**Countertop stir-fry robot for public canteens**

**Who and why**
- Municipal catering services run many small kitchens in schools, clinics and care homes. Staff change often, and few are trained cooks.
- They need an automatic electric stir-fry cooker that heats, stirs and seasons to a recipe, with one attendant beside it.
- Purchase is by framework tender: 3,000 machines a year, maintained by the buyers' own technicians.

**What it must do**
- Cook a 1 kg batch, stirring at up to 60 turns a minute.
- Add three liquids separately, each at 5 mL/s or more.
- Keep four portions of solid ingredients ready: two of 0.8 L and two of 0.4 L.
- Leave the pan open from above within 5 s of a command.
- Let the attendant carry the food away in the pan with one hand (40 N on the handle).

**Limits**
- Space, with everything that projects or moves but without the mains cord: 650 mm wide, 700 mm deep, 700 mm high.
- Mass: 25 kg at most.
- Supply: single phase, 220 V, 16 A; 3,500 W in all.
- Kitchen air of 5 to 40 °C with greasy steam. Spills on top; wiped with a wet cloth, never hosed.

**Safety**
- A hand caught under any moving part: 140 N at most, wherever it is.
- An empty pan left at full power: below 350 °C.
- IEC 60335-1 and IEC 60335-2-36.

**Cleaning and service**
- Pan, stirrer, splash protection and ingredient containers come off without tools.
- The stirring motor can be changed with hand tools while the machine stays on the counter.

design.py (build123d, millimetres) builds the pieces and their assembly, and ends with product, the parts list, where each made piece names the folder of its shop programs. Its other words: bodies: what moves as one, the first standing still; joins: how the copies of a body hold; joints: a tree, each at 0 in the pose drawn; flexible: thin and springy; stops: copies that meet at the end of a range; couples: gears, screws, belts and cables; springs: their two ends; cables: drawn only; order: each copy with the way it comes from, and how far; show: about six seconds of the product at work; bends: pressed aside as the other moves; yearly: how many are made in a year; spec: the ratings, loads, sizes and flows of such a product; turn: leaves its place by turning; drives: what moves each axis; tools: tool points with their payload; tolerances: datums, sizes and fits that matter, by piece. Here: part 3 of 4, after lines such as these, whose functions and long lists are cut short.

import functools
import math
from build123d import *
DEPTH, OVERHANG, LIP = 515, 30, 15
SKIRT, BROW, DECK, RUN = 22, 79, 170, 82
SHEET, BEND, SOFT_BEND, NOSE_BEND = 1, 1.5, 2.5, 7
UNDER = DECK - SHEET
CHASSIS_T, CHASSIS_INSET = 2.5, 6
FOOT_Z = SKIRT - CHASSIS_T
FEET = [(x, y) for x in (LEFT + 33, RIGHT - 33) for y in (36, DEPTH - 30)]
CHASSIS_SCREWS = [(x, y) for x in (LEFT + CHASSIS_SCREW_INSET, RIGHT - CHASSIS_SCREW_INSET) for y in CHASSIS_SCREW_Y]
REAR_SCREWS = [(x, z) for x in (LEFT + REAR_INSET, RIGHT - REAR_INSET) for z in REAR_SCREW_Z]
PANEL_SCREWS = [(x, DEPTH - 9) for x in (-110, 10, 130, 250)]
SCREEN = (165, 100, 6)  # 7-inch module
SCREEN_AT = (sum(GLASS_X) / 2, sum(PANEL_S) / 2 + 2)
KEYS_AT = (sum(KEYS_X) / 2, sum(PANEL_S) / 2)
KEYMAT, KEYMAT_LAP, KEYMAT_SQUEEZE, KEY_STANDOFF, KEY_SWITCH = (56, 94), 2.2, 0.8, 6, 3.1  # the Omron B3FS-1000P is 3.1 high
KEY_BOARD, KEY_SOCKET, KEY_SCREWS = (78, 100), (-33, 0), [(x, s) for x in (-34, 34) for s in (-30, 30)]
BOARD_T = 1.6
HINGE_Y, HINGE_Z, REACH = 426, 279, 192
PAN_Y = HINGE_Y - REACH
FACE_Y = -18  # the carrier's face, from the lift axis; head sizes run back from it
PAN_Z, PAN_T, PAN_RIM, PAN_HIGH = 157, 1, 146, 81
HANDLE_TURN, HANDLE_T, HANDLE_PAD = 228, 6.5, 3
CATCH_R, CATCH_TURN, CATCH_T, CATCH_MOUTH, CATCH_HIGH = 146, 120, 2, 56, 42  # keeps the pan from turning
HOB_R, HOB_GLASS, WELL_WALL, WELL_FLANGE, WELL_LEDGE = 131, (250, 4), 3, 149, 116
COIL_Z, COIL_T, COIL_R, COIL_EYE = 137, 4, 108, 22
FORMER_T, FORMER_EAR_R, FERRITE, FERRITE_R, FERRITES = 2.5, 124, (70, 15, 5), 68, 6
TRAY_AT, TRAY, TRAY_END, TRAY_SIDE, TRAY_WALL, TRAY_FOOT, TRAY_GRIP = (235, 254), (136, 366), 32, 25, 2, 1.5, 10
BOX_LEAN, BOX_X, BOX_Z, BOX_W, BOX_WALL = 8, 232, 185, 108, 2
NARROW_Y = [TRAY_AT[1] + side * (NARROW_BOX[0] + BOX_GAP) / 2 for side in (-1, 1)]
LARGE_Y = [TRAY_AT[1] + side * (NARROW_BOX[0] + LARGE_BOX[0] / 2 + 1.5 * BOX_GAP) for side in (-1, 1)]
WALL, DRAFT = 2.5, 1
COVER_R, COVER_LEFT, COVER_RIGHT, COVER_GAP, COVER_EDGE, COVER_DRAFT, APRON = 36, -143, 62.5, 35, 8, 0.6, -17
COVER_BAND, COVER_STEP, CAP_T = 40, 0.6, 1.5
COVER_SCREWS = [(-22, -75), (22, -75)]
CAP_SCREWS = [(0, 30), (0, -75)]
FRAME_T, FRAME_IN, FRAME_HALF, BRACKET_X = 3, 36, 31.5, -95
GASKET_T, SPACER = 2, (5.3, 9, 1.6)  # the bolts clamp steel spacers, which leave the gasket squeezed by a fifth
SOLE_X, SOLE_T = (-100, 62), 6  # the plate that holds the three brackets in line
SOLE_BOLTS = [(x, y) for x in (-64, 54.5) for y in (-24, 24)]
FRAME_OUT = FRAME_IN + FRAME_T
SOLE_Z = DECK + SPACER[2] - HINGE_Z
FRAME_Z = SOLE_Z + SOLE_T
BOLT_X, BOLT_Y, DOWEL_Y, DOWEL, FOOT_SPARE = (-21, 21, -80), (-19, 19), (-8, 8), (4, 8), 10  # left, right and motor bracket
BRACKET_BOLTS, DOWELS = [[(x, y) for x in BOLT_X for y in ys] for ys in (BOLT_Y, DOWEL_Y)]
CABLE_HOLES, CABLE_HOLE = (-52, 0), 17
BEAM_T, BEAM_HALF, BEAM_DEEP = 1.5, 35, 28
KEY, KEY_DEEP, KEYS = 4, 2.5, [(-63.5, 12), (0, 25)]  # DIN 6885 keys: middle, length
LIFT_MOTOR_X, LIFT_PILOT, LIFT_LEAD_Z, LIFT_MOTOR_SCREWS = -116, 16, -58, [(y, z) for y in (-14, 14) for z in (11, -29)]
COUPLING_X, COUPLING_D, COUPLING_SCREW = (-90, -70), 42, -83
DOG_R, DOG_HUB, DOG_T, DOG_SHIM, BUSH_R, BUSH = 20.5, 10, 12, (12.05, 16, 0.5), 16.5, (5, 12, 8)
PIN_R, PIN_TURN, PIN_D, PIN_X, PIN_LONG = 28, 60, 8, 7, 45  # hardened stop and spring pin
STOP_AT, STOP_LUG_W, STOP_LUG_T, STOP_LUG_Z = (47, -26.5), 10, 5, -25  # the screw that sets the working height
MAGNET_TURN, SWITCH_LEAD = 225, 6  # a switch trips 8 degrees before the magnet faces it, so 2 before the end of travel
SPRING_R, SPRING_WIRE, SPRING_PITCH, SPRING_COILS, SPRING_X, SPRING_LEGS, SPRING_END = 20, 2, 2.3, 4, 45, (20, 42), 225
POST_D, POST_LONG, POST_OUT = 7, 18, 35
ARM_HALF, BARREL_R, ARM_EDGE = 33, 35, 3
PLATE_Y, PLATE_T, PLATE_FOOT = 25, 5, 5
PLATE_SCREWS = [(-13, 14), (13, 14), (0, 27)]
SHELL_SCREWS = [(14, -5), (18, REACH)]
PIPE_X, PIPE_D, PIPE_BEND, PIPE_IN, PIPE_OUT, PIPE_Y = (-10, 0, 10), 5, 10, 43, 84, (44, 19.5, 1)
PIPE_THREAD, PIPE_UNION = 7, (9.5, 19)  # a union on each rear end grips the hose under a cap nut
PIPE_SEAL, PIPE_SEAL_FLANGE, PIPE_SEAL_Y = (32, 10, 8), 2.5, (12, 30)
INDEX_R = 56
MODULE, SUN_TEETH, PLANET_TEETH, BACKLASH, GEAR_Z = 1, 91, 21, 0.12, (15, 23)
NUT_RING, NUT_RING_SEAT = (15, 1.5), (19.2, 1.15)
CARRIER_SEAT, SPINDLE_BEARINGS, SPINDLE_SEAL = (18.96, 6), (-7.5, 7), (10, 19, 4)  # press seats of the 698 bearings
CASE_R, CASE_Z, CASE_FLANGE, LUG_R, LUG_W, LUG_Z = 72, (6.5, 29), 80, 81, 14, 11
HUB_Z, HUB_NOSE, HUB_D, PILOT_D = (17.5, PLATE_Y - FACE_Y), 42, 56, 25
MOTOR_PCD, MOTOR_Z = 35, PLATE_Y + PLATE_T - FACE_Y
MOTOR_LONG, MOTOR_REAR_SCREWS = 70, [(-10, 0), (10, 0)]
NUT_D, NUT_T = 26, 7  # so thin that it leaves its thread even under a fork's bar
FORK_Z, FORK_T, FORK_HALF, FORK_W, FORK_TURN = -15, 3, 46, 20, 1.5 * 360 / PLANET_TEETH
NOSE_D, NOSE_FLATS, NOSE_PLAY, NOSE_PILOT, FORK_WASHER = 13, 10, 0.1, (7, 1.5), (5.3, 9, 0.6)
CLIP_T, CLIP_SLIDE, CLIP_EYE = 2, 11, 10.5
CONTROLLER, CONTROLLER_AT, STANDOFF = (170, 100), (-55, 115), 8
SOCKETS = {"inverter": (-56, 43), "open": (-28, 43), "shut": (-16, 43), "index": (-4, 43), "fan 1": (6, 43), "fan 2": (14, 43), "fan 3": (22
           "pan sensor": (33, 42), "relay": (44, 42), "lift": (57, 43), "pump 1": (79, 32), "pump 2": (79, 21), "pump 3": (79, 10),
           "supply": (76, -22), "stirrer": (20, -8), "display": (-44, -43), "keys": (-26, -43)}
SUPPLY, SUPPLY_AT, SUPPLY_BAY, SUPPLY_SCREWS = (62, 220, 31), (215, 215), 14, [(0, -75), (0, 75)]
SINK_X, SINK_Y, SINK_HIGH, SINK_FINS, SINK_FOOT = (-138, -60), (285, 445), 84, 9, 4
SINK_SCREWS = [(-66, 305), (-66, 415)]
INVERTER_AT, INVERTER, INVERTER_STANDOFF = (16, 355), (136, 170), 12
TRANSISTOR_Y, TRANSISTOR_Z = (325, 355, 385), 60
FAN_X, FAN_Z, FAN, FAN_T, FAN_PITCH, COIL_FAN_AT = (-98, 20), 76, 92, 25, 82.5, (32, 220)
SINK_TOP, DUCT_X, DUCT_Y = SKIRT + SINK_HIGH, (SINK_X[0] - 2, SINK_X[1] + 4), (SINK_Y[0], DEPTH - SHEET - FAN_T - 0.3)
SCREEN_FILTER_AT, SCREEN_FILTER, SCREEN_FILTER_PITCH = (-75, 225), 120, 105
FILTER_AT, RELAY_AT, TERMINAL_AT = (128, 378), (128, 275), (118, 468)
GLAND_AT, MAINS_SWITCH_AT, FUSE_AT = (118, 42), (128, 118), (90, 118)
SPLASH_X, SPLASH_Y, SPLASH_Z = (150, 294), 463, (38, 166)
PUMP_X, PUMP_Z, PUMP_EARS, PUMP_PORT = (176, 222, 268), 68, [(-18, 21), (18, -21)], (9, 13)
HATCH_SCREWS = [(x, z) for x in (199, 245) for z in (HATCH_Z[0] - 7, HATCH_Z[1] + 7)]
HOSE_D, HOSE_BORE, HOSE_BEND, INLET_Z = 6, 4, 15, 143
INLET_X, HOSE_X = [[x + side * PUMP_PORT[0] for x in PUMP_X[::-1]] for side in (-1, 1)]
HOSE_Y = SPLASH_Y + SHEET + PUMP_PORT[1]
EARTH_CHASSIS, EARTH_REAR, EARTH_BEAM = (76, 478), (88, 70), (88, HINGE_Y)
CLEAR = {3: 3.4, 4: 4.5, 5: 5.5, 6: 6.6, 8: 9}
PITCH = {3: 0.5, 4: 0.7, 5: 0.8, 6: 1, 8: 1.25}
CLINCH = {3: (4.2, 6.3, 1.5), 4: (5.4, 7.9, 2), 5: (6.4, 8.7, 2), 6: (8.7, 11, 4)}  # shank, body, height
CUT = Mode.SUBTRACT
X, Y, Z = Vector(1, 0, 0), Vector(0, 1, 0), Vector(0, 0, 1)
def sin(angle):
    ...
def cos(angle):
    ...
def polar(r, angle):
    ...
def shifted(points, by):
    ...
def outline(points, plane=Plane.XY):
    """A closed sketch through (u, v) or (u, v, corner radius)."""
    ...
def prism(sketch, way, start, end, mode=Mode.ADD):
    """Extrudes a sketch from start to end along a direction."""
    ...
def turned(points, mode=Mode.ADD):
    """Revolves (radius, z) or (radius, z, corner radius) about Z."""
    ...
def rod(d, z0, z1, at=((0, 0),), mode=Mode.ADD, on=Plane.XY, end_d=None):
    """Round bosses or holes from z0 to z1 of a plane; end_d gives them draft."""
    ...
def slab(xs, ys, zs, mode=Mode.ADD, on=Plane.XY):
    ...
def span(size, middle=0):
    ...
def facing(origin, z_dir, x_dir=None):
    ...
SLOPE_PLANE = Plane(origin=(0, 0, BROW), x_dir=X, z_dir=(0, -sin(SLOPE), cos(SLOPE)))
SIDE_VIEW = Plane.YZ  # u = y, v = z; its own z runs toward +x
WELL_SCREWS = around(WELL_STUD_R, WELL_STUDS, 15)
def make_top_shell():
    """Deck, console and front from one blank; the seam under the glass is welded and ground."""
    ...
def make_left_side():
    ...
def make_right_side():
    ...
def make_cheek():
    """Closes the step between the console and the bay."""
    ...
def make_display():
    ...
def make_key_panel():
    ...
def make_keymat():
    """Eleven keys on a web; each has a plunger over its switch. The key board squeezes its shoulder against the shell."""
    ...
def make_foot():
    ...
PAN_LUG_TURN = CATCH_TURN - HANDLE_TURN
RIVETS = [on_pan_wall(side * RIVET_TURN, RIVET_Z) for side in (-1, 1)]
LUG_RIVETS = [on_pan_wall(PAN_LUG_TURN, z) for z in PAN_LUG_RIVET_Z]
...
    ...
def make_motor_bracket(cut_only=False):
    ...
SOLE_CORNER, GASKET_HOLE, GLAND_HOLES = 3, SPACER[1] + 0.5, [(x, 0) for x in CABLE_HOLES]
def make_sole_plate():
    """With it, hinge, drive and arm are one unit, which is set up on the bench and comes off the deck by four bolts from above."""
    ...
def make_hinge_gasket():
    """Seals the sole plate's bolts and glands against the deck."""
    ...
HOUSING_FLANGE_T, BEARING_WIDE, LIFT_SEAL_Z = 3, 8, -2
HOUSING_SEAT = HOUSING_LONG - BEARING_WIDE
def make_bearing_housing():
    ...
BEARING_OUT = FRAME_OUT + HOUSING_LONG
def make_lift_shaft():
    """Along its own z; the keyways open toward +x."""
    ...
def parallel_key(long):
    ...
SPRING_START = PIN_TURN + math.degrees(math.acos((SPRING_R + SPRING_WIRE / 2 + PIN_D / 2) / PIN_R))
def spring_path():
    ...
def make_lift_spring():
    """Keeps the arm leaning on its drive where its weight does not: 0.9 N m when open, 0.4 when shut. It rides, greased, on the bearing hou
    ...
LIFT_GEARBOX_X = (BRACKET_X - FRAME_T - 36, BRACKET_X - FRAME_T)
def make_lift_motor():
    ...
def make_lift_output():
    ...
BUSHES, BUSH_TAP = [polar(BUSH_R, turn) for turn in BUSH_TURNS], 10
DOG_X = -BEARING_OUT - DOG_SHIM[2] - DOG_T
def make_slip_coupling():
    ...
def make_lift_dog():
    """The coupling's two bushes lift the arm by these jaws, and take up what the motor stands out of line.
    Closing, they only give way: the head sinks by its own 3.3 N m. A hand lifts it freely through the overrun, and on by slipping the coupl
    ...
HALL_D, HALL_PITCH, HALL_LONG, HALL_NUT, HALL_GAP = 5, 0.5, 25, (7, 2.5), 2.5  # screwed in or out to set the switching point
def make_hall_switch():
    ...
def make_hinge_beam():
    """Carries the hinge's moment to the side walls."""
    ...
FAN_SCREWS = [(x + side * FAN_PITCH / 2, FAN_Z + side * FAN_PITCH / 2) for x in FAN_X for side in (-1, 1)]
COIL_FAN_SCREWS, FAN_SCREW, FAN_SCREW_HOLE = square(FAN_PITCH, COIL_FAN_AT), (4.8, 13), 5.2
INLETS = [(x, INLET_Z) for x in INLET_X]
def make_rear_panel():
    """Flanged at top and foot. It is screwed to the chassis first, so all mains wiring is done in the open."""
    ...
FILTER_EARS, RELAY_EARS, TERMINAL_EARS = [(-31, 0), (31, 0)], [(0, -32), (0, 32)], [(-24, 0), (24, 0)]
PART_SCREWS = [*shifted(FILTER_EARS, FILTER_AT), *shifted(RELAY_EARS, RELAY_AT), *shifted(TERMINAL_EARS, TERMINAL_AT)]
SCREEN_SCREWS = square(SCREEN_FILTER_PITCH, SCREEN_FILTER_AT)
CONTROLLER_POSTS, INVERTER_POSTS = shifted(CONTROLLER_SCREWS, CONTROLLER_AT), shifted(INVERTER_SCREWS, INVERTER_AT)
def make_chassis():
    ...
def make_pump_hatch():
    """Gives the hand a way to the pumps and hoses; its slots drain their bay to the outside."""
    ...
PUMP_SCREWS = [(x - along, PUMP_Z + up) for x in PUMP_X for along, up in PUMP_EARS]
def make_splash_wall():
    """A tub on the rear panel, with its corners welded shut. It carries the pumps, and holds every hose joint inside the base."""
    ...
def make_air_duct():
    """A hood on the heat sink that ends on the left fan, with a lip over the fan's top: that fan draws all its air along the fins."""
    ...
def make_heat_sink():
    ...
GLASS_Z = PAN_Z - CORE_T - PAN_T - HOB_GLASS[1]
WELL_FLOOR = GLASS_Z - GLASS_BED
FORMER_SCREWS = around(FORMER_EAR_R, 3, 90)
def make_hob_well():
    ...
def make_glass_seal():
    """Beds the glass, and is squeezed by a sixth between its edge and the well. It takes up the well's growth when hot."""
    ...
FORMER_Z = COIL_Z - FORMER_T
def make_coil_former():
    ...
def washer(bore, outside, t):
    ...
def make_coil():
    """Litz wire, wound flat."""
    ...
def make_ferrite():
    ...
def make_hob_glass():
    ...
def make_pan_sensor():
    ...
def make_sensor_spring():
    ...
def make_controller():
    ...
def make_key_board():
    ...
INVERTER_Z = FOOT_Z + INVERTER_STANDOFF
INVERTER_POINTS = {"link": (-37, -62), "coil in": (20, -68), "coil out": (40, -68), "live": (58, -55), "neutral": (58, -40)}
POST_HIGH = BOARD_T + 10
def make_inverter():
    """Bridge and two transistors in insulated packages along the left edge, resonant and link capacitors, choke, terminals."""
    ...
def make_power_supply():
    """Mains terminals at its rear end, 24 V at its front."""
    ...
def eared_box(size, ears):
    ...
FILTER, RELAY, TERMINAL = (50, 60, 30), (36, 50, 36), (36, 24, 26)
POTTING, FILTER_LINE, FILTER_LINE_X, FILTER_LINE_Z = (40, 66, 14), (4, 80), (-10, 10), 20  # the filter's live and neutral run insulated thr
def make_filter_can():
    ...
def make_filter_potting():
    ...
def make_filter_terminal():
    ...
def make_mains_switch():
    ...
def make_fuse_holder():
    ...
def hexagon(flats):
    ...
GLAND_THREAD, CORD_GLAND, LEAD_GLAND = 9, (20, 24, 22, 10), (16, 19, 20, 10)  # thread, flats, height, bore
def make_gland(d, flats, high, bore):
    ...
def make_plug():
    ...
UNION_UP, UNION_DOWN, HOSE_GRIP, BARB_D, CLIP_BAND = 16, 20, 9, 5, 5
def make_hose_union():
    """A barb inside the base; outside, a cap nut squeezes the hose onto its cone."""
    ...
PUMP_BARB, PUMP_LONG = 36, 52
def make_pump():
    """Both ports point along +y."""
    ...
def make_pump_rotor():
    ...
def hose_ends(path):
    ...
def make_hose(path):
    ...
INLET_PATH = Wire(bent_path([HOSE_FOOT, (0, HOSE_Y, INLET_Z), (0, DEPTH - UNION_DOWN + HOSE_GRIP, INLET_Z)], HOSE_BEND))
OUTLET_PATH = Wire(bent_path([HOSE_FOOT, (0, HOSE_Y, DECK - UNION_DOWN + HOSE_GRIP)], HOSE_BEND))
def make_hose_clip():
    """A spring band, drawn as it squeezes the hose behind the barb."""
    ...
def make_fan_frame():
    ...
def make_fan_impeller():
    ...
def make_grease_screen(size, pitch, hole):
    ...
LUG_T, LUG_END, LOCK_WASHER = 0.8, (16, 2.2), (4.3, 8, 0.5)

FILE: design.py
def make_earth_lug():
    with BuildPart() as lug:
        rod(8, 0, LUG_T)
        slab((0, 10), span(4), (0, LUG_T))
        rod(4.4, 9, LUG_END[0], [(0, LUG_END[1])], on=SIDE_VIEW)
        rod(4.3, 0, LUG_T, mode=CUT)
    return lug.part


# ---------------------------------------------------------------- standard parts
def shank(d, long):
    return [(0, -long), (d / 2 - 0.4, -long), (d / 2, 0.5 - long), (d / 2, 0)]


def cap_screw(d, long):
    head, key = {3: (5.5, 2.5), 4: (7, 3), 5: (8.5, 4)}[d]
    with BuildPart() as screw:
        turned([*shank(d, long), (head / 2, 0), (head / 2, 0.9 * d), (head / 2 - 0.1 * d, d), (0, d)])
        prism(hexagon(key), Z, 0.45 * d, d, CUT)
    return screw.part


def button_screw(d, long):
    head, high, key = {3: (5.7, 1.65, 2), 4: (7.6, 2.2, 2.5), 5: (9.5, 2.75, 3)}[d]
    with BuildPart() as screw:
        turned([*shank(d, long), (head / 2, 0), (head / 2, 0.15 * high), (0.33 * head, 0.9 * high, 0.3 * head), (0.2 * head, high), (0, high)])
        prism(hexagon(key), Z, 0.4 * high, high, CUT)
    return screw.part


def sunk_screw(d, long):
    head, key = SUNK[d]
    with BuildPart() as screw:
        turned([*shank(d, long)[:3], (d / 2, (d - head) / 2), (head / 2, 0), (0, 0)])
        prism(hexagon(key), Z, -0.44 * d, 0, CUT)
    return screw.part


STOP_HEAD = (8, 3.5)


def hex_screw(d, long):
    with BuildPart() as screw:
        turned([*shank(d, long), (0, 0)])
        prism(hexagon(STOP_HEAD[0]), Z, 0, STOP_HEAD[1])
    return screw.part


def set_screw(d, long):
    with BuildPart() as screw:
        turned([*shank(d, long), (0, 0)])
        prism(hexagon(d / 2), Z, -3, 0, CUT)
    return screw.part


def tapping_screw(d, long):
    head, high = 1.9 * d, 0.83 * d
    with BuildPart() as screw:
        turned([(0, -long), (0.1 * d, -long), (d / 2, 0.8 * d - long), (d / 2, 0), (head / 2, 0), (head / 2, 0.58 * high), (head / 3, high), (0, high)])
        for wide, across in ((0.9 * d, 0.2 * d), (0.2 * d, 0.9 * d)):
            slab(span(wide), span(across), (0.5 * high, high), CUT)
    return screw.part


def o_ring(bore, cord):
    with BuildPart() as ring:
        Torus((bore + cord) / 2, cord / 2)
    return ring.part


def hex_nut(d, flats, high):
    with BuildPart() as nut:
        prism(hexagon(flats), Z, 0, high)
        rod(d, 0, high, mode=CUT)
    return nut.part


def clinch_nut(d):
    neck, body, high = CLINCH[d]
    with BuildPart() as nut:
        turned([(d / 2, -0.9), (neck / 2, -0.9), (neck / 2, 0), (body / 2, 0), (body / 2, high), (d / 2, high)])
    return nut.part


def weld_standoff():
    with BuildPart() as standoff:
        turned([(0, 0), (3.75, 0), (3.75, 0.8), (3, 0.8), (3, KEY_STANDOFF), (1.5, KEY_STANDOFF), (1.5, 0.6), (0, 0.6)])
    return standoff.part


def pin(d, long):
    with BuildPart() as dowel:
        rod(d, 0, long)
        chamfer(dowel.edges().filter_by(GeomType.CIRCLE), min(0.1 * d, 0.1 * long))
    return dowel.part


def stud(long):
    with BuildPart() as bolt:
        turned([(0, 0), (2, 0), (2, long - 0.5), (1.55, long), (0, long)])
    return bolt.part


def rivet(grip):
    with BuildPart() as solid:
        turned([(0, -grip - 2.4), (2.4, -grip - 2.4, 2), (3.5, -grip), (2, -grip), (2, 0), (3.5, 0), (2.4, 2.4, 2), (0, 2.4)])
    return solid.part


def e_clip(groove_d, outside, t):
    with BuildPart() as clip:
        add(washer(groove_d, outside, t))
        prism(outline([(-0.42 * groove_d, 0), (0.42 * groove_d, 0), (0.55 * groove_d, outside), (-0.55 * groove_d, outside)]), Z, 0, t, CUT)
    return clip.part


def lip_seal(bore, outside, wide):
    """Its rubber jacket is 0.25 over the seat's size."""
    with BuildPart() as seal:
        turned([(bore / 2, wide * 0.6), (bore / 2 + 1, 0), (outside / 2 + 0.125, 0), (outside / 2 + 0.125, wide), (outside / 2 - 1.2, wide), (outside / 2 - 1.2, 1.2), (bore / 2 + 2, 1.2),
                (bore / 2 + 2, wide * 0.9), (bore / 2, wide * 0.8)])
    return seal.part


def bearing_rings(bore, outside, wide, race):
    return washer(bore, race, wide), washer(race + 0.4, outside, wide)


# ---------------------------------------------------------------- places
HINGE = Pos(0, HINGE_Y, HINGE_Z)
LIFT = HINGE * facing((0, 0, 0), X, Y)
HEAD = HINGE * facing((0, FACE_Y, REACH), Y, X)
CONSOLE = SLOPE_PLANE.location
KEYPAD = CONSOLE * Pos(*KEYS_AT)
HOB = Pos(0, PAN_Y, 0)
PAN = HOB * Pos(0, 0, PAN_Z) * Rot(0, 0, HANDLE_TURN)
FLIP = Rot(180, 0, 0)
SPINDLES = [HEAD * Pos(*at) * Rot(0, 0, turn) for at, turn in zip(PLANETS, (-FORK_TURN, FORK_TURN))]
FORKS = [place * Pos(0, 0, FORK_Z) * FLIP for place in SPINDLES]
HOUSINGS = [HINGE * facing((side * FRAME_OUT, 0, 0), X * side, Y * side) for side in (-1, 1)]
PUMPS = [facing((x, SPLASH_Y + SHEET, PUMP_Z), Y, -X) for x in PUMP_X[::-1]]
FANS = [facing((x, DEPTH - SHEET - FAN_T, FAN_Z), Y, X) for x in FAN_X] + [Pos(*COIL_FAN_AT, SKIRT)]
HOSE_CLIPS = [Pos(x, 0, 0) * end.offset(1).location for xs, path in ((INLET_X, INLET_PATH), (HOSE_X, OUTLET_PATH)) for x in xs for end in hose_ends(path)]
SOLE, SPRING = HINGE * Pos(0, 0, SOLE_Z), LIFT * Pos(0, 0, SPRING_X) * Rot(0, 0, SPRING_START)
UNION_Y = PIPE_SEAL_Y[1] + PIPE_SEAL[2]
UNIONS = [Pos(x, HOSE_Y, DECK) for x in HOSE_X] + [facing((x, DEPTH, z), Y, X) for x, z in INLETS]
EARTHS = [(facing((*EARTH_CHASSIS, FOOT_Z), Z, -Y), CHASSIS_T), (facing((EARTH_REAR[0], DEPTH, EARTH_REAR[1]), -Y, X), SHEET), (facing((*EARTH_BEAM, UNDER), -Z, X), BEAM_T)]
KEY_BOARD_Z, CONTROLLER_Z, HALL_X = -SHEET - KEY_STANDOFF - BOARD_T, FOOT_Z + STANDOFF, -ARM_HALF - HALL_GAP
PLUG_AT = (GLAND_AT[0], DEPTH + 110)


def on_rear(at, inside=0):
    """A place on the rear panel's outer face, or one that looks inward from so far inside it."""
    return facing((at[0], DEPTH - inside, at[1]), -Y if inside else Y, X)


def upward(points, z):
    return [Pos(x, y, z) for x, y in points]


def downward(points, z):
    return [Pos(x, y, z) * FLIP for x, y in points]


if __name__ == "__main__":
    m3x6, m3x8, m4x6, m4x8, m4_nut = button_screw(3, 6), button_screw(3, 8), button_screw(4, 6), button_screw(4, 8), hex_nut(4, 7, 3.2)
    lift_rings, stirrer_rings, spindle_rings = bearing_rings(12, 28, 8, 17.1), bearing_rings(10, 26, 8, 15.1), bearing_rings(8, 19, 6, 11.5)
    foot, ferrite, large_box, narrow_box, housing = make_foot(), make_ferrite(), make_large_box(), make_narrow_box(), make_bearing_housing()
    pipe, pipe_seal, spindle, planet, tip, clip = make_nozzle_pipe(), make_pipe_seal(), make_spindle(), make_planet_gear(), make_fork_tip(), make_fork_clip()
    inlet, outlet, hose_clip, fan_screw = make_hose(INLET_PATH), make_hose(OUTLET_PATH), make_hose_clip(), tapping_screw(*FAN_SCREW)
    assembly = Compound(children=[
        Location() * make_top_shell(),  # Top shell-1
        Location() * make_left_side(),  # Left side-1
        Location() * make_right_side(),  # Right side-1
        Location() * make_cheek(),  # Cheek-1
        Location() * make_hinge_beam(),  # Hinge beam-1
        *[Pos(0, HINGE_Y) * place * clinch_nut(5) for place in downward(SOLE_BOLTS, UNDER - BEAM_T)],  # Beam nut
        *[place * clinch_nut(4) for place in upward(CHASSIS_SCREWS, SKIRT + SHEET)],  # Floor nut
        *[on_rear(at, 2 * SHEET) * clinch_nut(4) for at in REAR_SCREWS],  # Rear nut
        CONSOLE * make_display(),  # Display-1
        KEYPAD * make_key_panel(),  # Key panel-1
        KEYPAD * make_keymat(),  # Keymat-1
        KEYPAD * Pos(0, 0, KEY_BOARD_Z) * make_key_board(),  # Key board-1
        *[KEYPAD * place * weld_standoff() for place in downward(KEY_SCREWS, -SHEET)],  # Weld standoff
        *[KEYPAD * place * m3x6 for place in downward(KEY_SCREWS, KEY_BOARD_Z)],  # Key board screw

        HOB * make_hob_well(),  # Hob well-1
        *[HOB * place * stud(12) for place in downward(WELL_SCREWS, DECK)],  # Well stud
        *[HOB * place * washer(4.3, 9, 0.8) for place in downward(WELL_SCREWS, UNDER - WELL_WALL)],  # Well washer
        *[HOB * place * m4_nut for place in downward(WELL_SCREWS, UNDER - WELL_WALL - 0.8)],  # Well nut
        HOB * Pos(0, 0, WELL_FLOOR) * make_glass_seal(),  # Glass seal-1
        HOB * Pos(0, 0, GLASS_Z) * make_hob_glass(),  # Hob glass-1
        HOB * make_pan_seat(),  # Pan seat-1
        HOB * make_coil_former(),  # Coil former-1
        *[HOB * place * tapping_screw(3.5, 9.5) for place in downward(FORMER_SCREWS, FORMER_Z)],  # Former screw
        HOB * Pos(0, 0, COIL_Z) * make_coil(),  # Induction coil-1
        HOB * Pos(0, 0, COIL_Z + COIL_T) * washer(2 * COIL_EYE, 2 * COIL_R, 0.5),  # Mica sheet-1

        *[HOB * Pos(0, 0, FORMER_Z - FERRITE[2]) * place * ferrite for place in PolarLocations(FERRITE_R, FERRITES, 30)],  # Ferrite bar
        HOB * make_pan_sensor(),  # Pan sensor-1
        HOB * Pos(0, 0, COIL_Z) * make_sensor_spring(),  # Sensor spring-1

        PAN * make_pan(),  # Pan-1
        PAN * make_pan_core(),  # Pan core-1
        PAN * make_pan_base(),  # Pan base-1
        PAN * make_handle(),  # Pan handle-1
        PAN * make_grip(),  # Handle grip-1
        PAN * make_thumb_pad(),  # Thumb pad-1
        PAN * Rot(0, 0, PAN_LUG_TURN) * make_pan_lug(),  # Pan lug-1
        *[PAN * place * Pos(0, 0, HANDLE_PAD) * rivet(HANDLE_PAD + PAN_T) for place in RIVETS + LUG_RIVETS],  # Pan rivet
        HOB * Rot(0, 0, CATCH_TURN) * facing((CATCH_R, 0, DECK), X, Y) * make_pan_catch(),  # Pan catch-1
        Pos(*TRAY_AT, DECK) * make_tray(),  # Tray-1
        *[Pos(BOX_X, y, BOX_Z) * Rot(0, BOX_LEAN, 0) * large_box for y in LARGE_Y],  # Large box
        *[Pos(BOX_X, y, BOX_Z) * Rot(0, BOX_LEAN, 0) * narrow_box for y in NARROW_Y],  # Narrow box

        Pos(0, HINGE_Y, DECK) * make_hinge_gasket(),  # Hinge gasket-1
        *[Pos(0, HINGE_Y) * place * washer(*SPACER) for place in upward(SOLE_BOLTS, DECK)],  # Bracket spacer
        SOLE * make_sole_plate(),  # Sole plate-1
        *[SOLE * place * cap_screw(5, 16) for place in upward(SOLE_BOLTS, SOLE_T)],  # Sole bolt
        *[SOLE * place * pin(*DOWEL) for place in upward(DOWELS, SOLE_T + FRAME_T - DOWEL[1])],  # Bracket dowel
        *[SOLE * place * Rot(0, 0, 30) * make_gland(*LEAD_GLAND) for place in upward(GLAND_HOLES, SOLE_T)],  # Lead gland
        HINGE * make_left_bracket(),  # Left bracket-1
        HINGE * make_right_bracket(),  # Right bracket-1
        HINGE * make_motor_bracket(),  # Motor bracket-1
        *[HINGE * place * clinch_nut(6) for place in upward(BRACKET_BOLTS, FRAME_Z + FRAME_T)],  # Bracket nut
        *[SOLE * place * sunk_screw(6, 16) for place in downward(BRACKET_BOLTS, 0)],  # Bracket bolt
        HINGE * Pos(*STOP_AT, STOP_LUG_Z) * make_stop_lug(),  # Stop lug-1
        HINGE * Pos(*STOP_AT, STOP_TOP - STOP_HEAD[1]) * hex_screw(5, 35),  # Stop screw-1
        HINGE * Pos(*STOP_AT, STOP_LUG_Z) * FLIP * hex_nut(5, 8, 2.5),  # Stop nut-1
        *[place * housing for place in HOUSINGS],  # Bearing housing
        *[place * Pos(*at, HOUSING_FLANGE_T) * m3x6 for place in HOUSINGS for at in HOUSING_SCREWS],  # Flange screw
        *[place * Pos(0, 0, LIFT_SEAL_Z + 5) * FLIP * lip_seal(12, 22, 5) for place in HOUSINGS],  # Lift seal
        *[place * Pos(0, 0, HOUSING_SEAT) * lift_rings[0] for place in HOUSINGS],  # Lift bearing inner
        *[place * Pos(0, 0, HOUSING_SEAT) * lift_rings[1] for place in HOUSINGS],  # Lift bearing outer
        *[LIFT * place * make_hall_switch() for place in upward(SWITCHES, HALL_X)],  # Lift Hall switch
        *[LIFT * place * hex_nut(HALL_D, *HALL_NUT) for place in downward(SWITCHES, -FRAME_OUT)],  # Hall nut
        LIFT * Pos(*SPRING_POST, FRAME_OUT) * washer(4.3, POST_D, POST_LONG),  # Spring post-1
        LIFT * Pos(*SPRING_POST, FRAME_OUT + POST_LONG) * washer(4.3, 12, 1),  # Post washer-1
        LIFT * Pos(*SPRING_POST, FRAME_OUT + POST_LONG + 1) * button_screw(4, 25),  # Post screw-1
        LIFT * Pos(*SPRING_POST, FRAME_IN) * FLIP * hex_nut(4, 7, 2.2),  # Post nut-1
        SPRING * make_lift_spring(),  # Lift spring-1
        LIFT * make_lift_shaft(),  # Lift shaft-1
        LIFT * Pos(0, 0, BEARING_OUT) * e_clip(8, 16, 1),  # Lift clip-1
        LIFT * Pos(0, 0, KEYS[0][0]) * parallel_key(KEYS[0][1]),  # Coupling key-1
        LIFT * Pos(0, 0, KEYS[1][0]) * parallel_key(KEYS[1][1]),  # Block key-1
        LIFT * Pos(0, 0, -BEARING_OUT) * FLIP * washer(*DOG_SHIM),  # Dog shim-1
        LIFT * Pos(0, 0, DOG_X) * make_lift_dog(),  # Lift dog-1
        HINGE * make_slip_coupling(),  # Slip coupling-1
        *[LIFT * place * washer(*BUSH) for place in upward(BUSHES, COUPLING_X[1])],  # Dog bush
        *[LIFT * place * button_screw(5, 16) for place in upward(BUSHES, COUPLING_X[1] + BUSH[2])],  # Bush screw
        *[HINGE * facing((x, y + 10, 0), Y) * set_screw(5, 10) for x, y in ((COUPLING_SCREW, 4), (DOG_X + DOG_T / 2, KEY_TOP))],  # Coupling screw
        HINGE * make_lift_motor(),  # Lift motor-1
        HINGE * make_lift_output(),  # Lift output-1
        *[LIFT * place * cap_screw(4, 10) for place in upward(LIFT_MOTOR_SCREWS, BRACKET_X)],  # Lift motor screw
        HINGE * make_left_cover(),  # Left cover-1
        HINGE * make_right_cover(),  # Right cover-1
        *[LIFT * place * m3x6 for place in downward(COVER_SCREWS, COVERS["left"][-1] - WALL) + upward(COVER_SCREWS, COVERS["right"][-1] + WALL)],  # Cover screw
        LIFT * Pos(0, 0, COVER_RIGHT) * make_cover_cap(),  # Cover cap-1
        *[LIFT * place * tapping_screw(2.9, 9.5) for place in upward(CAP_SCREWS, COVER_RIGHT + CAP_T)],  # Cap screw

        HINGE * make_arm_block(),  # Arm block-1
        HINGE * facing((0, KEY_TOP + 10, 0), Y) * set_screw(5, 10),  # Block screw-1
        LIFT * Pos(*PIN_AT, PIN_X) * pin(PIN_D, PIN_LONG),  # Stop pin-1
        HINGE * make_arm_plate(),  # Arm plate-1
        *[HINGE * facing((x, PLATE_Y + PLATE_T, z), Y) * sunk_screw(5, 16) for x, z in PLATE_SCREWS],  # Plate screw
        *[HINGE * Pos(x, 0, 0) * pipe for x in PIPE_X],  # Nozzle pipe
        *[HINGE * facing((0, y, z), way, X) * pipe_seal for y, z, way in zip(PIPE_SEAL_Y, (PIPE_OUT, PIPE_IN), (-Y, Y))],  # Pipe seal
        *[HINGE * facing((x, UNION_Y, PIPE_IN), Y) * make_pipe_union() for x in PIPE_X],  # Pipe union
        HINGE * make_left_arm_shell(),  # Left arm shell-1
        HINGE * make_right_arm_shell(),  # Right arm shell-1
        *[HINGE * facing((side * seat, *at), X * side) * m3x8 for side in (-1, 1) for at, seat in zip(SHELL_SCREWS, SHELL_SEATS)],  # Shell screw
        LIFT * Pos(*polar(PIN_R, MAGNET_TURN), 1.4 - ARM_HALF) * FLIP * pin(5, 2),  # Arm magnet-1

        HEAD * make_head_hub(),  # Head hub-1
        *[HEAD * Pos(0, 0, HUB_Z[0] + z) * stirrer_rings[0] for z in (0, BEARING_WIDE)],  # Stirrer bearing inner
        *[HEAD * Pos(0, 0, HUB_Z[0] + z) * stirrer_rings[1] for z in (0, BEARING_WIDE)],  # Stirrer bearing outer
        HEAD * make_stirrer_shaft(),  # Stirrer shaft-1
        HEAD * Pos(0, 0, HUB_Z[0] - 0.9) * e_clip(7, 14, 0.9),  # Stirrer clip-1
        HEAD * make_stirrer_motor(),  # Stirrer motor-1
        HEAD * make_stirrer_output(),  # Stirrer output-1
        *[HEAD * place * cap_screw(4, 40) for place in downward(MOTOR_SCREWS, HUB_Z[0])],  # Stirrer motor screw
        HEAD * make_motor_cover(),  # Motor cover-1
        *[HEAD * place * m3x6 for place in upward(MOTOR_REAR_SCREWS, MOTOR_COVER_SEAT)],  # Motor cover screw
        HEAD * make_head_housing(),  # Head housing-1
        *[HEAD * place * cap_screw(3, 8) for place in downward(CASE_SCREWS, CASE_Z[1] - WALL)],  # Housing screw
        HEAD * Pos(0, INDEX_R, CASE_Z[1]) * make_index_switch(),  # Index Hall switch-1
        HEAD * make_sun_gear(),  # Sun gear-1
        *[HEAD * place * cap_screw(3, 8) for place in downward(SUN_SCREWS, GEAR_Z[0])],  # Sun screw
        HEAD * Pos(0, 0, SEAL_Z + 6) * FLIP * lip_seal(10, 22, 6),  # Stirrer seal-1
        HEAD * make_ring(),  # Splash ring-1

        HEAD * make_carrier_hub(),  # Carrier hub-1
        HEAD * make_carrier(),  # Carrier-1
        HEAD * make_rim_seal(),  # Rim seal-1
        HEAD * Pos(0, 0, NUT_RING_SEAT[1] / 2) * o_ring(*NUT_RING),  # Nut O-ring-1
        HEAD * FLIP * make_carrier_nut(),  # Carrier nut-1
        HEAD * Pos(*MAGNET_POST, POST_END - 2) * pin(5, 2),  # Index magnet-1
        *[place * Pos(0, 0, z) * spindle_rings[0] for place in SPINDLES for z in SPINDLE_BEARINGS],  # Spindle bearing inner
        *[place * Pos(0, 0, z) * spindle_rings[1] for place in SPINDLES for z in SPINDLE_BEARINGS],  # Spindle bearing outer
        *[place * Pos(0, 0, SPINDLE_BEARINGS[0]) * FLIP * lip_seal(*SPINDLE_SEAL) for place in SPINDLES],  # Spindle seal
        *[place * spindle for place in SPINDLES],  # Spindle
        *[place * planet for place in SPINDLES],  # Planet gear
        *[place * Pos(0, 0, GEAR_Z[1]) * e_clip(5, 11, 0.7) for place in SPINDLES],  # Planet clip
        *[place * make_fork() for place in FORKS],  # Fork
        *[place * Rot(0, 0, turn) * tip for place in FORKS for turn in (0, 180)],  # Fork tip
        *[place * Pos(0, 0, FORK_T) * clip for place in FORKS],  # Fork clip
        *[place * Pos(0, 0, FORK_T + CLIP_T) * washer(*FORK_WASHER) for place in FORKS],  # Fork washer
        *[place * Pos(0, 0, FORK_T + CLIP_T + FORK_WASHER[2]) * button_screw(5, 10) for place in FORKS],  # Fork screw

        Location() * make_rear_panel(),  # Rear panel-1
        *[on_rear(at) * m4x8 for at in REAR_SCREWS],  # Rear screw
        *[place * clinch_nut(4) for place in upward(PANEL_SCREWS, SKIRT + SHEET) + [on_rear(at, SHEET) for at in HATCH_SCREWS]],  # Panel nut
        *[place * m4x8 for place in downward(PANEL_SCREWS, FOOT_Z)],  # Panel screw
        *[place * make_fan_frame() for place in FANS],  # Fan frame
        *[place * make_fan_impeller() for place in FANS],  # Fan impeller
        *[place * fan_screw for place in [on_rear(at) for at in FAN_SCREWS] + downward(COIL_FAN_SCREWS, FOOT_Z - 3)],  # Fan screw
        on_rear(GLAND_AT) * make_gland(*CORD_GLAND),  # Cord gland-1
        on_rear(GLAND_AT, SHEET) * hex_nut(20, 24, 5),  # Gland nut-1
        on_rear(FUSE_AT) * make_fuse_holder(),  # Fuse holder-1
        on_rear(FUSE_AT, SHEET) * hex_nut(12, 18, 6),  # Fuse nut-1
        on_rear(MAINS_SWITCH_AT) * make_mains_switch(),  # Mains switch-1
        Pos(*PLUG_AT) * make_plug(),  # Mains plug-1
        *[place * make_hose_union() for place in UNIONS],  # Hose union
        *[place * Pos(0, 0, -SHEET) * FLIP * hex_nut(8, 13, 4) for place in UNIONS],  # Union nut
        *[place * stud(12) for place, t in EARTHS],  # Earth stud
        *[place * Pos(0, 0, t) * make_earth_lug() for place, t in EARTHS],  # Earth lug
        *[place * Pos(0, 0, t + LUG_T + LOCK_WASHER[2]) * m4_nut for place, t in EARTHS],  # Earth nut
        *[place * Pos(0, 0, t + LUG_T) * washer(*LOCK_WASHER) for place, t in EARTHS],  # Lock washer

        Location() * make_chassis(),  # Chassis-1
        *[place * m4x8 for place in downward(CHASSIS_SCREWS, FOOT_Z)],  # Chassis screw
        *[place * clinch_nut(4) for place in downward(PART_SCREWS, FOOT_Z) + upward(SCREEN_SCREWS, SKIRT)],  # Chassis nut
        Location() * make_pump_hatch(),  # Pump hatch-1
        *[on_rear(at) * Pos(0, 0, SHEET) * m4x6 for at in HATCH_SCREWS],  # Hatch screw
        *[place * foot for place in upward(FEET, 0)],  # Foot
        *[place * hex_nut(8, 13, 6.8) for place in upward(FEET, SKIRT)],  # Foot nut
        Pos(*SCREEN_FILTER_AT, FOOT_Z) * FLIP * make_grease_screen(SCREEN_FILTER, SCREEN_FILTER_PITCH, CLEAR[4]),  # Grease screen-1
        Pos(*COIL_FAN_AT, FOOT_Z) * FLIP * make_grease_screen(FAN, FAN_PITCH, FAN_SCREW_HOLE),  # Fan screen-1
        *[place * m4x8 for place in downward(SCREEN_SCREWS, FOOT_Z - 3)],  # Screen screw
        *[place * washer(3, CLINCH[3][0], STANDOFF) for place in upward(CONTROLLER_POSTS, FOOT_Z)],  # Controller standoff
        Pos(*CONTROLLER_AT, CONTROLLER_Z) * make_controller(),  # Controller board-1
        *[place * m3x6 for place in upward(CONTROLLER_POSTS, CONTROLLER_Z + BOARD_T)],  # Controller screw
        *[place * washer(3, CLINCH[3][0], INVERTER_STANDOFF) for place in upward(INVERTER_POSTS, FOOT_Z)],  # Inverter standoff
        Pos(*INVERTER_AT, INVERTER_Z) * make_inverter(),  # Inverter-1
        *[place * m3x6 for place in upward(INVERTER_POSTS, INVERTER_Z + BOARD_T)],  # Inverter screw
        Location() * make_heat_sink(),  # Heat sink-1
        *[place * cap_screw(4, 10) for place in downward(SINK_SCREWS, FOOT_Z)],  # Sink screw
        *[facing((SINK_X[1] + 5, y, TRANSISTOR_Z), X) * cap_screw(3, 10) for y in TRANSISTOR_Y],  # Transistor screw
        Location() * make_air_duct(),  # Air duct-1
        *[place * m4x6 for place in upward(SINK_SCREWS, SINK_TOP + SHEET)],  # Duct screw
        Pos(*SUPPLY_AT, SKIRT) * make_power_supply(),  # Power supply-1
        *[place * m3x6 for place in downward(shifted(SUPPLY_SCREWS, SUPPLY_AT), FOOT_Z)],  # Supply screw
        Pos(*FILTER_AT, SKIRT) * make_filter_can(),  # Mains filter-1
        Pos(*FILTER_AT, SKIRT) * make_filter_potting(),  # Filter potting-1
        *[Pos(*FILTER_AT, SKIRT) * Pos(x, 0, FILTER_LINE_Z) * make_filter_terminal() for x in FILTER_LINE_X],  # Filter terminal
        Pos(*RELAY_AT, SKIRT) * eared_box(RELAY, RELAY_EARS),  # Power relay-1
        Pos(*TERMINAL_AT, SKIRT) * eared_box(TERMINAL, TERMINAL_EARS),  # Terminal block-1
        *[place * m4x8 for place in upward(PART_SCREWS, SKIRT + 2)],  # Ear screw
        Location() * make_splash_wall(),  # Splash wall-1
        *[facing((x, SPLASH_Y, z), -Y) * clinch_nut(3) for x, z in PUMP_SCREWS],  # Pump nut
        *[place * make_pump() for place in PUMPS],  # Pump
        *[place * make_pump_rotor() for place in PUMPS],  # Pump rotor
        *[facing((x, SPLASH_Y + SHEET + 2, z), Y) * m3x6 for x, z in PUMP_SCREWS],  # Pump screw
        *[Pos(x, 0, 0) * inlet for x in INLET_X],  # Inlet hose
        *[Pos(x, 0, 0) * outlet for x in HOSE_X],  # Outlet hose
        *[place * hose_clip for place in HOSE_CLIPS],  # Hose clip
    ])


# ---------------------------------------------------------------- cables and hoses but for the hoses' free loops
def xyz(v):
    return [round(c, 3) for c in Vector(v)]


def spot(place, *at):
    return tuple((place * Pos(*at)).position)


def laid(d, corners, body="base"):
    """Points and directions along straights and bends of 3.2 diameters' radius."""
    edges = bent_path(corners, 3.2 * d)
    return [[body, xyz(edge @ 0), xyz(edge % 0)] for edge in edges] + [[body, xyz(edges[-1] @ 1), xyz(edges[-1] % 1)]]


def lead(d, corners, finish="black rubber", in_arm=()):
    return {"d": d, "finish": finish, "through": laid(d, corners) + (laid(d, [spot(HINGE, *p) for p in in_arm], "arm") if in_arm else [])}


def plugged(socket, lane_z, aside=0):
    x, y = shifted([SOCKETS[socket]], (CONTROLLER_AT[0] + aside, CONTROLLER_AT[1]))[0]
    return [(x, y, CONTROLLER_Z + BOARD_T), (x, y, lane_z)]


def post(name, lane_z):
    x, y = shifted([INVERTER_POINTS[name]], INVERTER_AT)[0]
    return [(x, y, lane_z), (x, y, INVERTER_Z + POST_HIGH)]


def riser(x, lane_z, top):
    return [(x, HINGE_Y, lane_z), (x, HINGE_Y, top)]


def hall_lead(socket, at, side):
    y, z = HINGE_Y + at[0], HINGE_Z + at[1]
    return lead(2.5, [*plugged(socket, 115), (-135 + 3 * side, 300, 115), (CABLE_HOLES[0] - 2.2, HINGE_Y + 1.5 * side, 115), (CABLE_HOLES[0] - 2.2, HINGE_Y + 1.5 * side, 204),
                      (-70, y, 230), (-70, y, z), (HALL_X - HALL_LONG, y, z)], "grey plastic")


def slack(start, low, far, high, end):
    """A service loop: out to a far point at one height, and back at another."""
    return [(*start[:2], low), (*far, low), (*far, high), (*end[:2], high)]


def through_barrel(x, lane):
    return [(x, -26.5, -26.5), (x, -19.5, -19.5), (x, -23, -6), (lane, -21, 12), (lane, -3.4, 31), (lane, 8, 52), (lane, 20.5, 100)]


def earth_end(k):
    place, t = EARTHS[k]
    return [spot(place, LUG_END[0] + 16, 0, t + LUG_END[1]), spot(place, LUG_END[0], 0, t + LUG_END[1])]


def hose_loop(x, arc_z, pipe_x):
    end = UNION_Y + PIPE_UNION[1]
    hose = lead(HOSE_D, [(x, HOSE_Y, DECK + UNION_UP), (x, HOSE_Y, DECK + UNION_UP + 4)], HOSE, [(pipe_x, end + 8, PIPE_IN), (pipe_x, end, PIPE_IN)])
    hose["through"].insert(2, ["base", [*HOSE_ARC, arc_z], xyz((-cos(HOSE_FALL), 0, sin(HOSE_FALL)))])
    return hose


LIVE, NEUTRAL, EARTH, HOSE = "brown plastic", "blue plastic", "green plastic", "white plastic"
TERMINAL_TOP, RELAY_TOP, SWITCH_TABS, GLAND_TOP = SKIRT + TERMINAL[2], SKIRT + RELAY[2], DEPTH - 30, HINGE_Z + FRAME_Z + LEAD_GLAND[2] + 1
SUPPLY_OUT, SUPPLY_IN = [(y, SKIRT + SUPPLY_BAY) for y in span(SUPPLY[1] - SUPPLY_BAY, SUPPLY_AT[1])]
LIVE_TAB, NEUTRAL_TAB = span(12, MAINS_SWITCH_AT[0])
FILTER_Y, RELAY_Y = span(FILTER_LINE[1], FILTER_AT[1]), span(RELAY[1], RELAY_AT[1])
FILTER_OUT = (FILTER_Y[0] + 3, SKIRT + FILTER_LINE_Z + FILTER_LINE[0] / 2)
COIL_ENDS = shifted([polar(COIL_EYE + 12, 60), polar(COIL_R - 11, 60)], (0, PAN_Y))
HOSE_ARC, HOSE_ARC_Z, HOSE_FALL = (70, 575), (250, 265, 280), 30  # where the loops hang with the head up; the shut head takes up their slack
OUTLET_Z = REACH - 22.3
SCREEN_PLUG, KEY_PLUG = [spot(CONSOLE, *SCREEN_AT, z) for z in (-45, -SCREEN[2] - 10)], [spot(KEYPAD, *KEY_SOCKET, z) for z in (-45, KEY_BOARD_Z)]
# Every lead from the chassis to the shell has a loop that lets the chassis stand 160 lower, and a plug at the chassis' end
WIRING = [
    lead(10, [(*PLUG_AT, 15), (PLUG_AT[0], PLUG_AT[1] - 25, 15), (GLAND_AT[0], DEPTH + 45, GLAND_AT[1]), (GLAND_AT[0], TERMINAL_AT[1] + TERMINAL[1] / 2, GLAND_AT[1])]),
    lead(3.4, [(*TERMINAL_AT, TERMINAL_TOP), (*TERMINAL_AT, 75), (FUSE_AT[0], 445, 92), (FUSE_AT[0], 445, FUSE_AT[1]), (FUSE_AT[0], DEPTH - 40, FUSE_AT[1])], LIVE),
    lead(3.4, [(FUSE_AT[0], 488, FUSE_AT[1] + 5), (FUSE_AT[0], 488, 135), (98, 455, 135), (LIVE_TAB, 455, 125), (LIVE_TAB, SWITCH_TABS, 125)], LIVE),
    lead(3.4, [(130, TERMINAL_AT[1], TERMINAL_TOP), (130, TERMINAL_AT[1], 65), (145, 450, 90), (145, 450, 125), (NEUTRAL_TAB, SWITCH_TABS, 125)], NEUTRAL),
    *[lead(3.4, [(tab, SWITCH_TABS, 111), (x, 436, 111), (x, 436, 42), (x, FILTER_Y[1], 42)], core) for tab, x, core in ((LIVE_TAB, 118, LIVE), (NEUTRAL_TAB, 138, NEUTRAL))],
    *[lead(3.4, [(x, FILTER_Y[0], 42), (x, RELAY_Y[1], 42)], core) for x, core in ((118, LIVE), (138, NEUTRAL))],
    *[lead(3.4, [(116, y, RELAY_TOP), (116, y, 72), *post(name, 72)], core) for y, name, core in ((272, "live", LIVE), (284, "neutral", NEUTRAL))],
    *[lead(2.4, [(screw, *FILTER_OUT), (screw, FILTER_OUT[0], z), (x, FILTER_OUT[0], z), (x, SUPPLY_IN[0], z), (x, *SUPPLY_IN)], core)
      for screw, z, x, core in ((118, 65, 225, LIVE), (138, 59, 205, NEUTRAL))],
    lead(3.4, [(104, 460, TERMINAL_TOP), (104, 460, 62), (EARTH_CHASSIS[0], 446, 62), *earth_end(0)], EARTH),
    lead(3.4, [(108, 476, TERMINAL_TOP), (108, 476, EARTH_REAR[1]), *earth_end(1)], EARTH),
    lead(3.4, [(108, 467, TERMINAL_TOP), *slack((108, 467), 80, (15, 455), 106, (135, HINGE_Y)), (135, *earth_end(2)[1][1:]), earth_end(2)[1]], EARTH),
    *[lead(5, [post(name, low)[1], *slack(post(name, low)[1], low, far, low + 38, end), (*end, COIL_Z)], "red plastic")
      for name, low, far, end in zip(("coil in", "coil out"), (68, 76), ((130, 205), (155, 225)), COIL_ENDS)],
    lead(6, [*plugged("supply", 68), (SUPPLY_AT[0], SUPPLY_OUT[0], 68), (SUPPLY_AT[0], *SUPPLY_OUT)]),

    lead(4, [*plugged("lift", 110), (-110, 290, 110), *riser(CABLE_HOLES[0] + 1.8, 110, HINGE_Z + LIFT_LEAD_Z), (BRACKET_X + 1, HINGE_Y, HINGE_Z + LIFT_LEAD_Z)]),
    hall_lead("open", SWITCHES[0], -1),
    hall_lead("shut", SWITCHES[1], 1),
    *[lead(2, [*plugged("stirrer", 119 + x, 2 * x), (75, 290, 119 + x), *riser(x - 1.4, 119 + x, GLAND_TOP)], core,
           [*through_barrel(x - 1.4, x - 18.6), (x, 21.5, 148), (x, 26.3, 156), (x, 26.3, OUTLET_Z), (x, MOTOR_Z + 40 + FACE_Y, OUTLET_Z)])
      for x, core in ((-1.05, "black plastic"), (1.05, "grey plastic"))],
    lead(2.5, [*plugged("index", 126), (85, 290, 126), *riser(2.1, 126, GLAND_TOP)], "grey plastic",
         [*through_barrel(2.1, -15), (0, 18.5, 116), (0, 14.8, 122), (0, 14.8, REACH - INDEX_R - 7)]),
    *[lead(2.5, [*plugged(f"fan {k + 1}", 123), (x + 15 * k, 450, 123), (x + 15 * k, 475, 134), (x + 15 * k, DEPTH - 14, 134), (x + 15 * k, DEPTH - 14, FAN_Z + FAN / 2)])
      for k, x in enumerate(FAN_X)],
    lead(2.5, [*plugged("fan 3", 58), *[(COIL_FAN_AT[0] - 32, COIL_FAN_AT[1] - 42, z) for z in (58, SKIRT + FAN_T)]]),
    lead(3, [plugged("pan sensor", 64)[0], *slack(plugged("pan sensor", 64)[0], 64, (-120, 215), 100, (0, PAN_Y)), (0, PAN_Y, FORMER_Z - 4)], "white plastic"),
    lead(3, [*plugged("inverter", 80), *post("link", 80)], "grey plastic"),
    lead(2.5, [*plugged("relay", 84), (116, 258, 84), (116, 258, RELAY_TOP)]),
    *[lead(3, [*plugged(f"pump {k + 1}", 90 + 4 * k), (x, 385, 90 + 4 * k), (x, 385, PUMP_Z), (x, SPLASH_Y + SHEET - PUMP_LONG, PUMP_Z)]) for k, x in enumerate(PUMP_X[::-1])],
    lead(3, [*plugged("display", 52), (60, 50, 52), (60, 70, 88), *SCREEN_PLUG], "grey plastic"),
    lead(3, [*plugged("keys", 58), (150, 45, 58), (150, 74, 94), *KEY_PLUG], "grey plastic"),
    *[hose_loop(*ends) for ends in zip(HOSE_X, HOSE_ARC_Z, PIPE_X)],
]


# ---------------------------------------------------------------- product
def each(name, *numbers):
    """Copies 1 to n of a piece, or those from one number to another."""
    first, last = numbers if len(numbers) == 2 else (1, numbers[0])
    return [f"{name}-{k}" for k in range(first, last + 1)]


def ones(*names):
    return [f"{name}-1" for name in names]


def made(material, finish, *names, **more):
    return {name: {"folder": name.lower().replace(" ", "_"), "material": material, "finish": finish, **more} for name in names}


def standard(size, *names, finish="stainless steel", **more):
    return {name: {"bought": size, "finish": finish, **more} for name in names}


def unit(name, material, finish, grams, *threads):
    return {"bought": name, "material": material, "finish": finish, "grams": grams, **({"threads": list(threads)} if threads else {})}


def thread(male, d, start, end, pitch=None):
    return {"male": male, "d": d, "pitch": pitch or PITCH[d], "from": xyz(start), "to": xyz(end)}


def joined(how, copies, to):
    return [[copy, to[k * len(to) // len(copies)], how] for k, copy in enumerate(copies)]


def put(copies, way=None, travel=30):
    return {"put": [copies] if isinstance(copies, str) else copies, **({"from": xyz(way), "travel": travel} if way else {})}


def built(name, steps, way, travel):
    return [{"group": name, "steps": steps}, put("@" + name, way, travel)]


def rings(name, k):
    return [f"{name} inner-{k}", f"{name} outer-{k}"]


def across(place, local):
    return (place * Pos(local)).position - place.position


def side_steps(name, k):
    return [put(f"{name}-1"), put(each("Floor nut", 3 * k + 1, 3 * k + 3), Z, 10), put(each("Rear nut", 2 * k + 1, 2 * k + 2), -Y, 10)]


def earth_steps(k):
    way = across(EARTHS[k][0], Z)
    return [put(f"Earth stud-{k + 1}", -way, 15), *[put(f"{name}-{k + 1}", way, 15) for name in ("Earth lug", "Lock washer", "Earth nut")]]


def bracket_steps(name, k):
    out = X * (2 * k - 1)
    own = [put("Stop lug-1", -Y, 15)] if k else [put(each("Lift Hall switch", 2), out), put(each("Hall nut", 2), out)]
    return [put(f"{name}-1"), *own, put(each("Bracket nut", 2 * k + 1, 2 * k + 2), Z, 10),
            *built(f"{name} bearing".lower(), [put(f"Bearing housing-{k + 1}"), put(f"Lift seal-{k + 1}", out), put(rings("Lift bearing", k + 1), out, 15)], out, 30),
            put(each("Flange screw", 3 * k + 1, 3 * k + 3), out)]


def spindle_steps(k):
    return [put(rings("Spindle bearing", 2 * k - 1), -Y, 15), put(rings("Spindle bearing", 2 * k), Y, 10), put(f"Spindle seal-{k}", -Y, 10), put(f"Spindle-{k}", -Y, 45),
            put(f"Planet gear-{k}", Y, 15), put(f"Planet clip-{k}", across(SPINDLES[k - 1], -Y), 12)]


def hose_steps(hoses, clips):
    """A hose goes onto its barbs with both clips on it; pliers then slide them to its ends."""
    return [{"put": copies, "in_place": "threaded"} for copies in (hoses, clips)]


def fork_steps(k):
    return [*built(f"fork {k}", [put(f"Fork-{k}"), put(each("Fork tip", 2 * k - 1, 2 * k), -Y, 60)], -Y, 30),
            *[put(f"{name}-{k}", -Y, 100) for name in ("Fork clip", "Fork washer", "Fork screw")]]


STEEL, BRUSHED, BLACK, NYLON, SILICONE = "stainless steel 304", "stainless steel", "black plastic", "PA6-GF30", "black rubber"
HARD_CLINCH = "hardened stainless steel A286"  # the grade of self-clinching nuts and studs for stainless sheet
LIFT_UNIT = "worm gearmotor 24 V 20 W 600:1, self-locking"
STIRRER_UNIT = "brushless DC gear motor 42 mm, 24 V 40 W, 50:1, with driver and speed output"
PUMP_UNIT, FAN_UNIT = "peristaltic pump with DC gear motor 24 V 8 W, 360 mL/min", "axial fan 92 x 25 with brushless motor 24 V 4 W"
FILTER_UNIT = "mains EMI filter 250 V 20 A"
OUTWARD, CHASSIS_NUTS, PANEL_NUTS = SLOPE_PLANE.z_dir, len(PART_SCREWS + SCREEN_SCREWS), len(PANEL_SCREWS + HATCH_SCREWS)
HOSES, CLIPS = each("Inlet hose", 3) + each("Outlet hose", 3), each("Hose clip", 12)
AXIS_AT, SPRING_ENDS = spot(HEAD, 0, 0, 0), [xyz(spot(SPRING, *at)) for at in (spring_path()[0] @ 0, spring_path()[-1] @ 1)]

product = {
    "name": "Countertop stir-fry robot",
    "yearly": 3000,
    "pieces": {
        **made(STEEL, BRUSHED, "Top shell", "Left side", "Right side", "Cheek", "Hinge beam", "Rear panel", "Splash wall", "Pump hatch", "Pan handle", "Pan lug", "Pan catch",
               "Fork", "Fork clip"),
        **made(STEEL, BRUSHED, "Nozzle pipe", threads=[thread(True, PIPE_D, (0, PIPE_Y[0], PIPE_IN), (0, PIPE_Y[0] - PIPE_THREAD, PIPE_IN))]),
        **made("galvanised steel DX51D", "zinc steel", "Air duct"),
        **made("aluminium 5052-H32", "aluminium", "Chassis"),
        **made("mild steel S235", "zinc steel", "Left bracket", "Right bracket", "Motor bracket", "Lift dog"),
        **made("mild steel S235", "zinc steel", "Stop lug", threads=[thread(False, 5, (0, 0, 0), (0, 0, STOP_LUG_T))]),
        **made("aluminium 6061-T6", "aluminium", "Bearing housing", "Head hub", "Arm plate", "Sole plate"),
        **made("aluminium 6063-T6", "aluminium", "Arm block", "Heat sink"),
        **made("stainless steel 303", BRUSHED, "Lift shaft", "Spindle"),
        **made("stainless steel 303", BRUSHED, "Stirrer shaft", threads=[thread(True, 8, (0, 0, SHAFT_THREAD[0]), (0, 0, SHAFT_THREAD[1]))]),
        **made("stainless steel 303", BRUSHED, "Carrier nut", threads=[thread(False, 8, (0, 0, 0), (0, 0, NUT_T - 1))]),
        **made("stainless steel 430", BRUSHED, "Pan", inside="dark grey paint"),
        **made("stainless steel 430", BRUSHED, "Pan base"),
        **made("aluminium 1050-H14", "aluminium", "Pan core"),
        **made("spring steel", "zinc steel", "Lift spring"),
        **made(STEEL, BRUSHED, "Sensor spring"),
        **made("sintered stainless steel", BRUSHED, "Planet gear", "Carrier hub"),
        **made(NYLON, BLACK, "Left cover", "Right cover", "Left arm shell", "Right arm shell", "Head housing", "Motor cover", "Sun gear"),
        **made("PPS-GF40", BLACK, "Carrier", "Hob well"),
        **made("PBT-GF30 V0", BLACK, "Coil former"),
        **made("PPSU", "#e9ebec plastic", "Splash ring"),
        **made("PP", "white plastic", "Tray"),
        **made("PP", "#cdb4e6 plastic", "Large box", "Narrow box"),
        **made("acrylic", BLACK, "Key panel", "Cover cap"),
        **made("silicone", SILICONE, "Pan seat", "Glass seal", "Rim seal", "Pipe seal", "Fork tip"),
        **made("silicone", "#d8dadc plastic", "Keymat"),
        **made("silicone", "#c8141e plastic", "Handle grip", "Thumb pad"),
        **made("rubber EPDM", SILICONE, "Hinge gasket"),
        **made("FR4", "green plastic", "Controller board", "Key board"),

        "Lift motor": unit(LIFT_UNIT, "zinc", "zinc steel", 400,
                           *[thread(False, 4, (LIFT_GEARBOX_X[1], *at), (LIFT_GEARBOX_X[1] - 9, *at)) for at in LIFT_MOTOR_SCREWS]),
        "Lift output": unit(LIFT_UNIT, "steel", "steel", 35),
        "Slip coupling": unit("friction torque limiter 12 N m, bore 10, with tapped flange", "steel", "blackened steel", 190,
                              thread(False, 5, (COUPLING_SCREW, COUPLING_D / 2, 0), (COUPLING_SCREW, 4.02, 0)),
                              *[thread(False, 5, (COUPLING_X[1], *at), (COUPLING_X[1] - BUSH_TAP, *at)) for at in BUSHES]),
        "Dog bush": unit("coupling bush 5 x 12 x 8, polyurethane 90 Shore A on a steel sleeve", "TPU", "#d9a520 plastic", 2),
        "Dog shim": unit("shim ring 12 x 16 x 0.5", "steel", "steel", 0.3),
        "Stirrer motor": unit(STIRRER_UNIT, "steel", "steel", 510, *[thread(False, 4, (*at, MOTOR_Z), (*at, MOTOR_Z + 12)) for at in MOTOR_SCREWS],
                              *[thread(False, 3, (*at, MOTOR_END), (*at, MOTOR_END - 6)) for at in MOTOR_REAR_SCREWS]),
        "Stirrer output": unit(STIRRER_UNIT, "steel", "steel", 11),
        "Pump": unit(PUMP_UNIT, "PA6", "white plastic", 230),
        "Pump rotor": unit(PUMP_UNIT, "acetal (POM)", "blue plastic", 20),
        "Fan frame": unit(FAN_UNIT, "PBT-GF30", BLACK, 70),
        "Fan impeller": unit(FAN_UNIT, "PBT-GF30", BLACK, 30),
        "Lift Hall switch": unit("Hall proximity switch M5 x 0.5 x 25, 5 V 5 mA", "brass", "chrome", 4, thread(True, HALL_D, (0, 0, 0), (0, 0, -HALL_LONG), HALL_PITCH)),
        "Hall nut": unit("lock nut M5 x 0.5, 7 across flats", "brass", "chrome", 0.5, thread(False, HALL_D, (0, 0, 0), (0, 0, HALL_NUT[1]), HALL_PITCH)),
        "Index Hall switch": unit("flat Hall proximity switch, 5 V 5 mA", "PBT-GF30", BLACK, 2),
        "Display": unit("7-inch serial touch display with cover glass, 5 V 3 W", "glass", "#0b0d12 plastic", 290),
        "Inverter": unit("induction inverter module 220 V, input limited to 3200 W, with pan detection and over-temperature trip", "FR4", "green plastic", 620),
        "Induction coil": unit("litz induction work coil 216 mm, 90 uH", "copper", "copper", 520),
        "Mica sheet": unit("mica insulating disc 216 x 0.5", "mica", "#b9a981 paint", 38),
        "Ferrite bar": unit("ferrite bar 70 x 15 x 5", "ferrite", "dark grey paint", 25),
        "Hob glass": unit("glass-ceramic hob plate 250 x 4", "glass", "#15110f plastic", 500),
        "Pan sensor": unit("pan temperature sensor, NTC 100k with 200 C thermal cut-out", "aluminium", "aluminium", 8),
        "Power supply": unit("slim enclosed power supply 220 V to 24 V 350 W", "aluminium", "aluminium", 680,
                             *[thread(False, 3, (*at, 0), (*at, 5)) for at in SUPPLY_SCREWS]),
        "Mains filter": unit(FILTER_UNIT, "steel", "zinc steel", 125),
        "Filter potting": unit(FILTER_UNIT, "resin", BLACK, 30),
        "Filter terminal": unit(FILTER_UNIT, "brass", "brass", 8),
        "Power relay": unit("two-pole power relay 250 V 30 A, coil 24 V 2 W", "PBT-GF30", BLACK, 90),
        "Terminal block": unit("screw terminal block, three ways, 300 V 30 A", "PA6", BLACK, 35),
        "Mains switch": unit("two-pole rocker switch 250 V 20 A, splash-proof", "PA6", BLACK, 18),
        "Fuse holder": unit("panel fuse holder with 6.3 x 32 fuse, 250 V 20 A", "bakelite", BLACK, 14, thread(True, 12, (0, 0, 0), (0, 0, -10), 1)),
        "Cord gland": unit("cable gland M20 x 1.5 with cord clamp", "PA6", BLACK, 12, thread(True, 20, (0, 0, 0), (0, 0, -GLAND_THREAD), 1.5)),
        "Gland nut": unit("gland lock nut M20 x 1.5", "PA6", BLACK, 2, thread(False, 20, (0, 0, 0), (0, 0, 5), 1.5)),
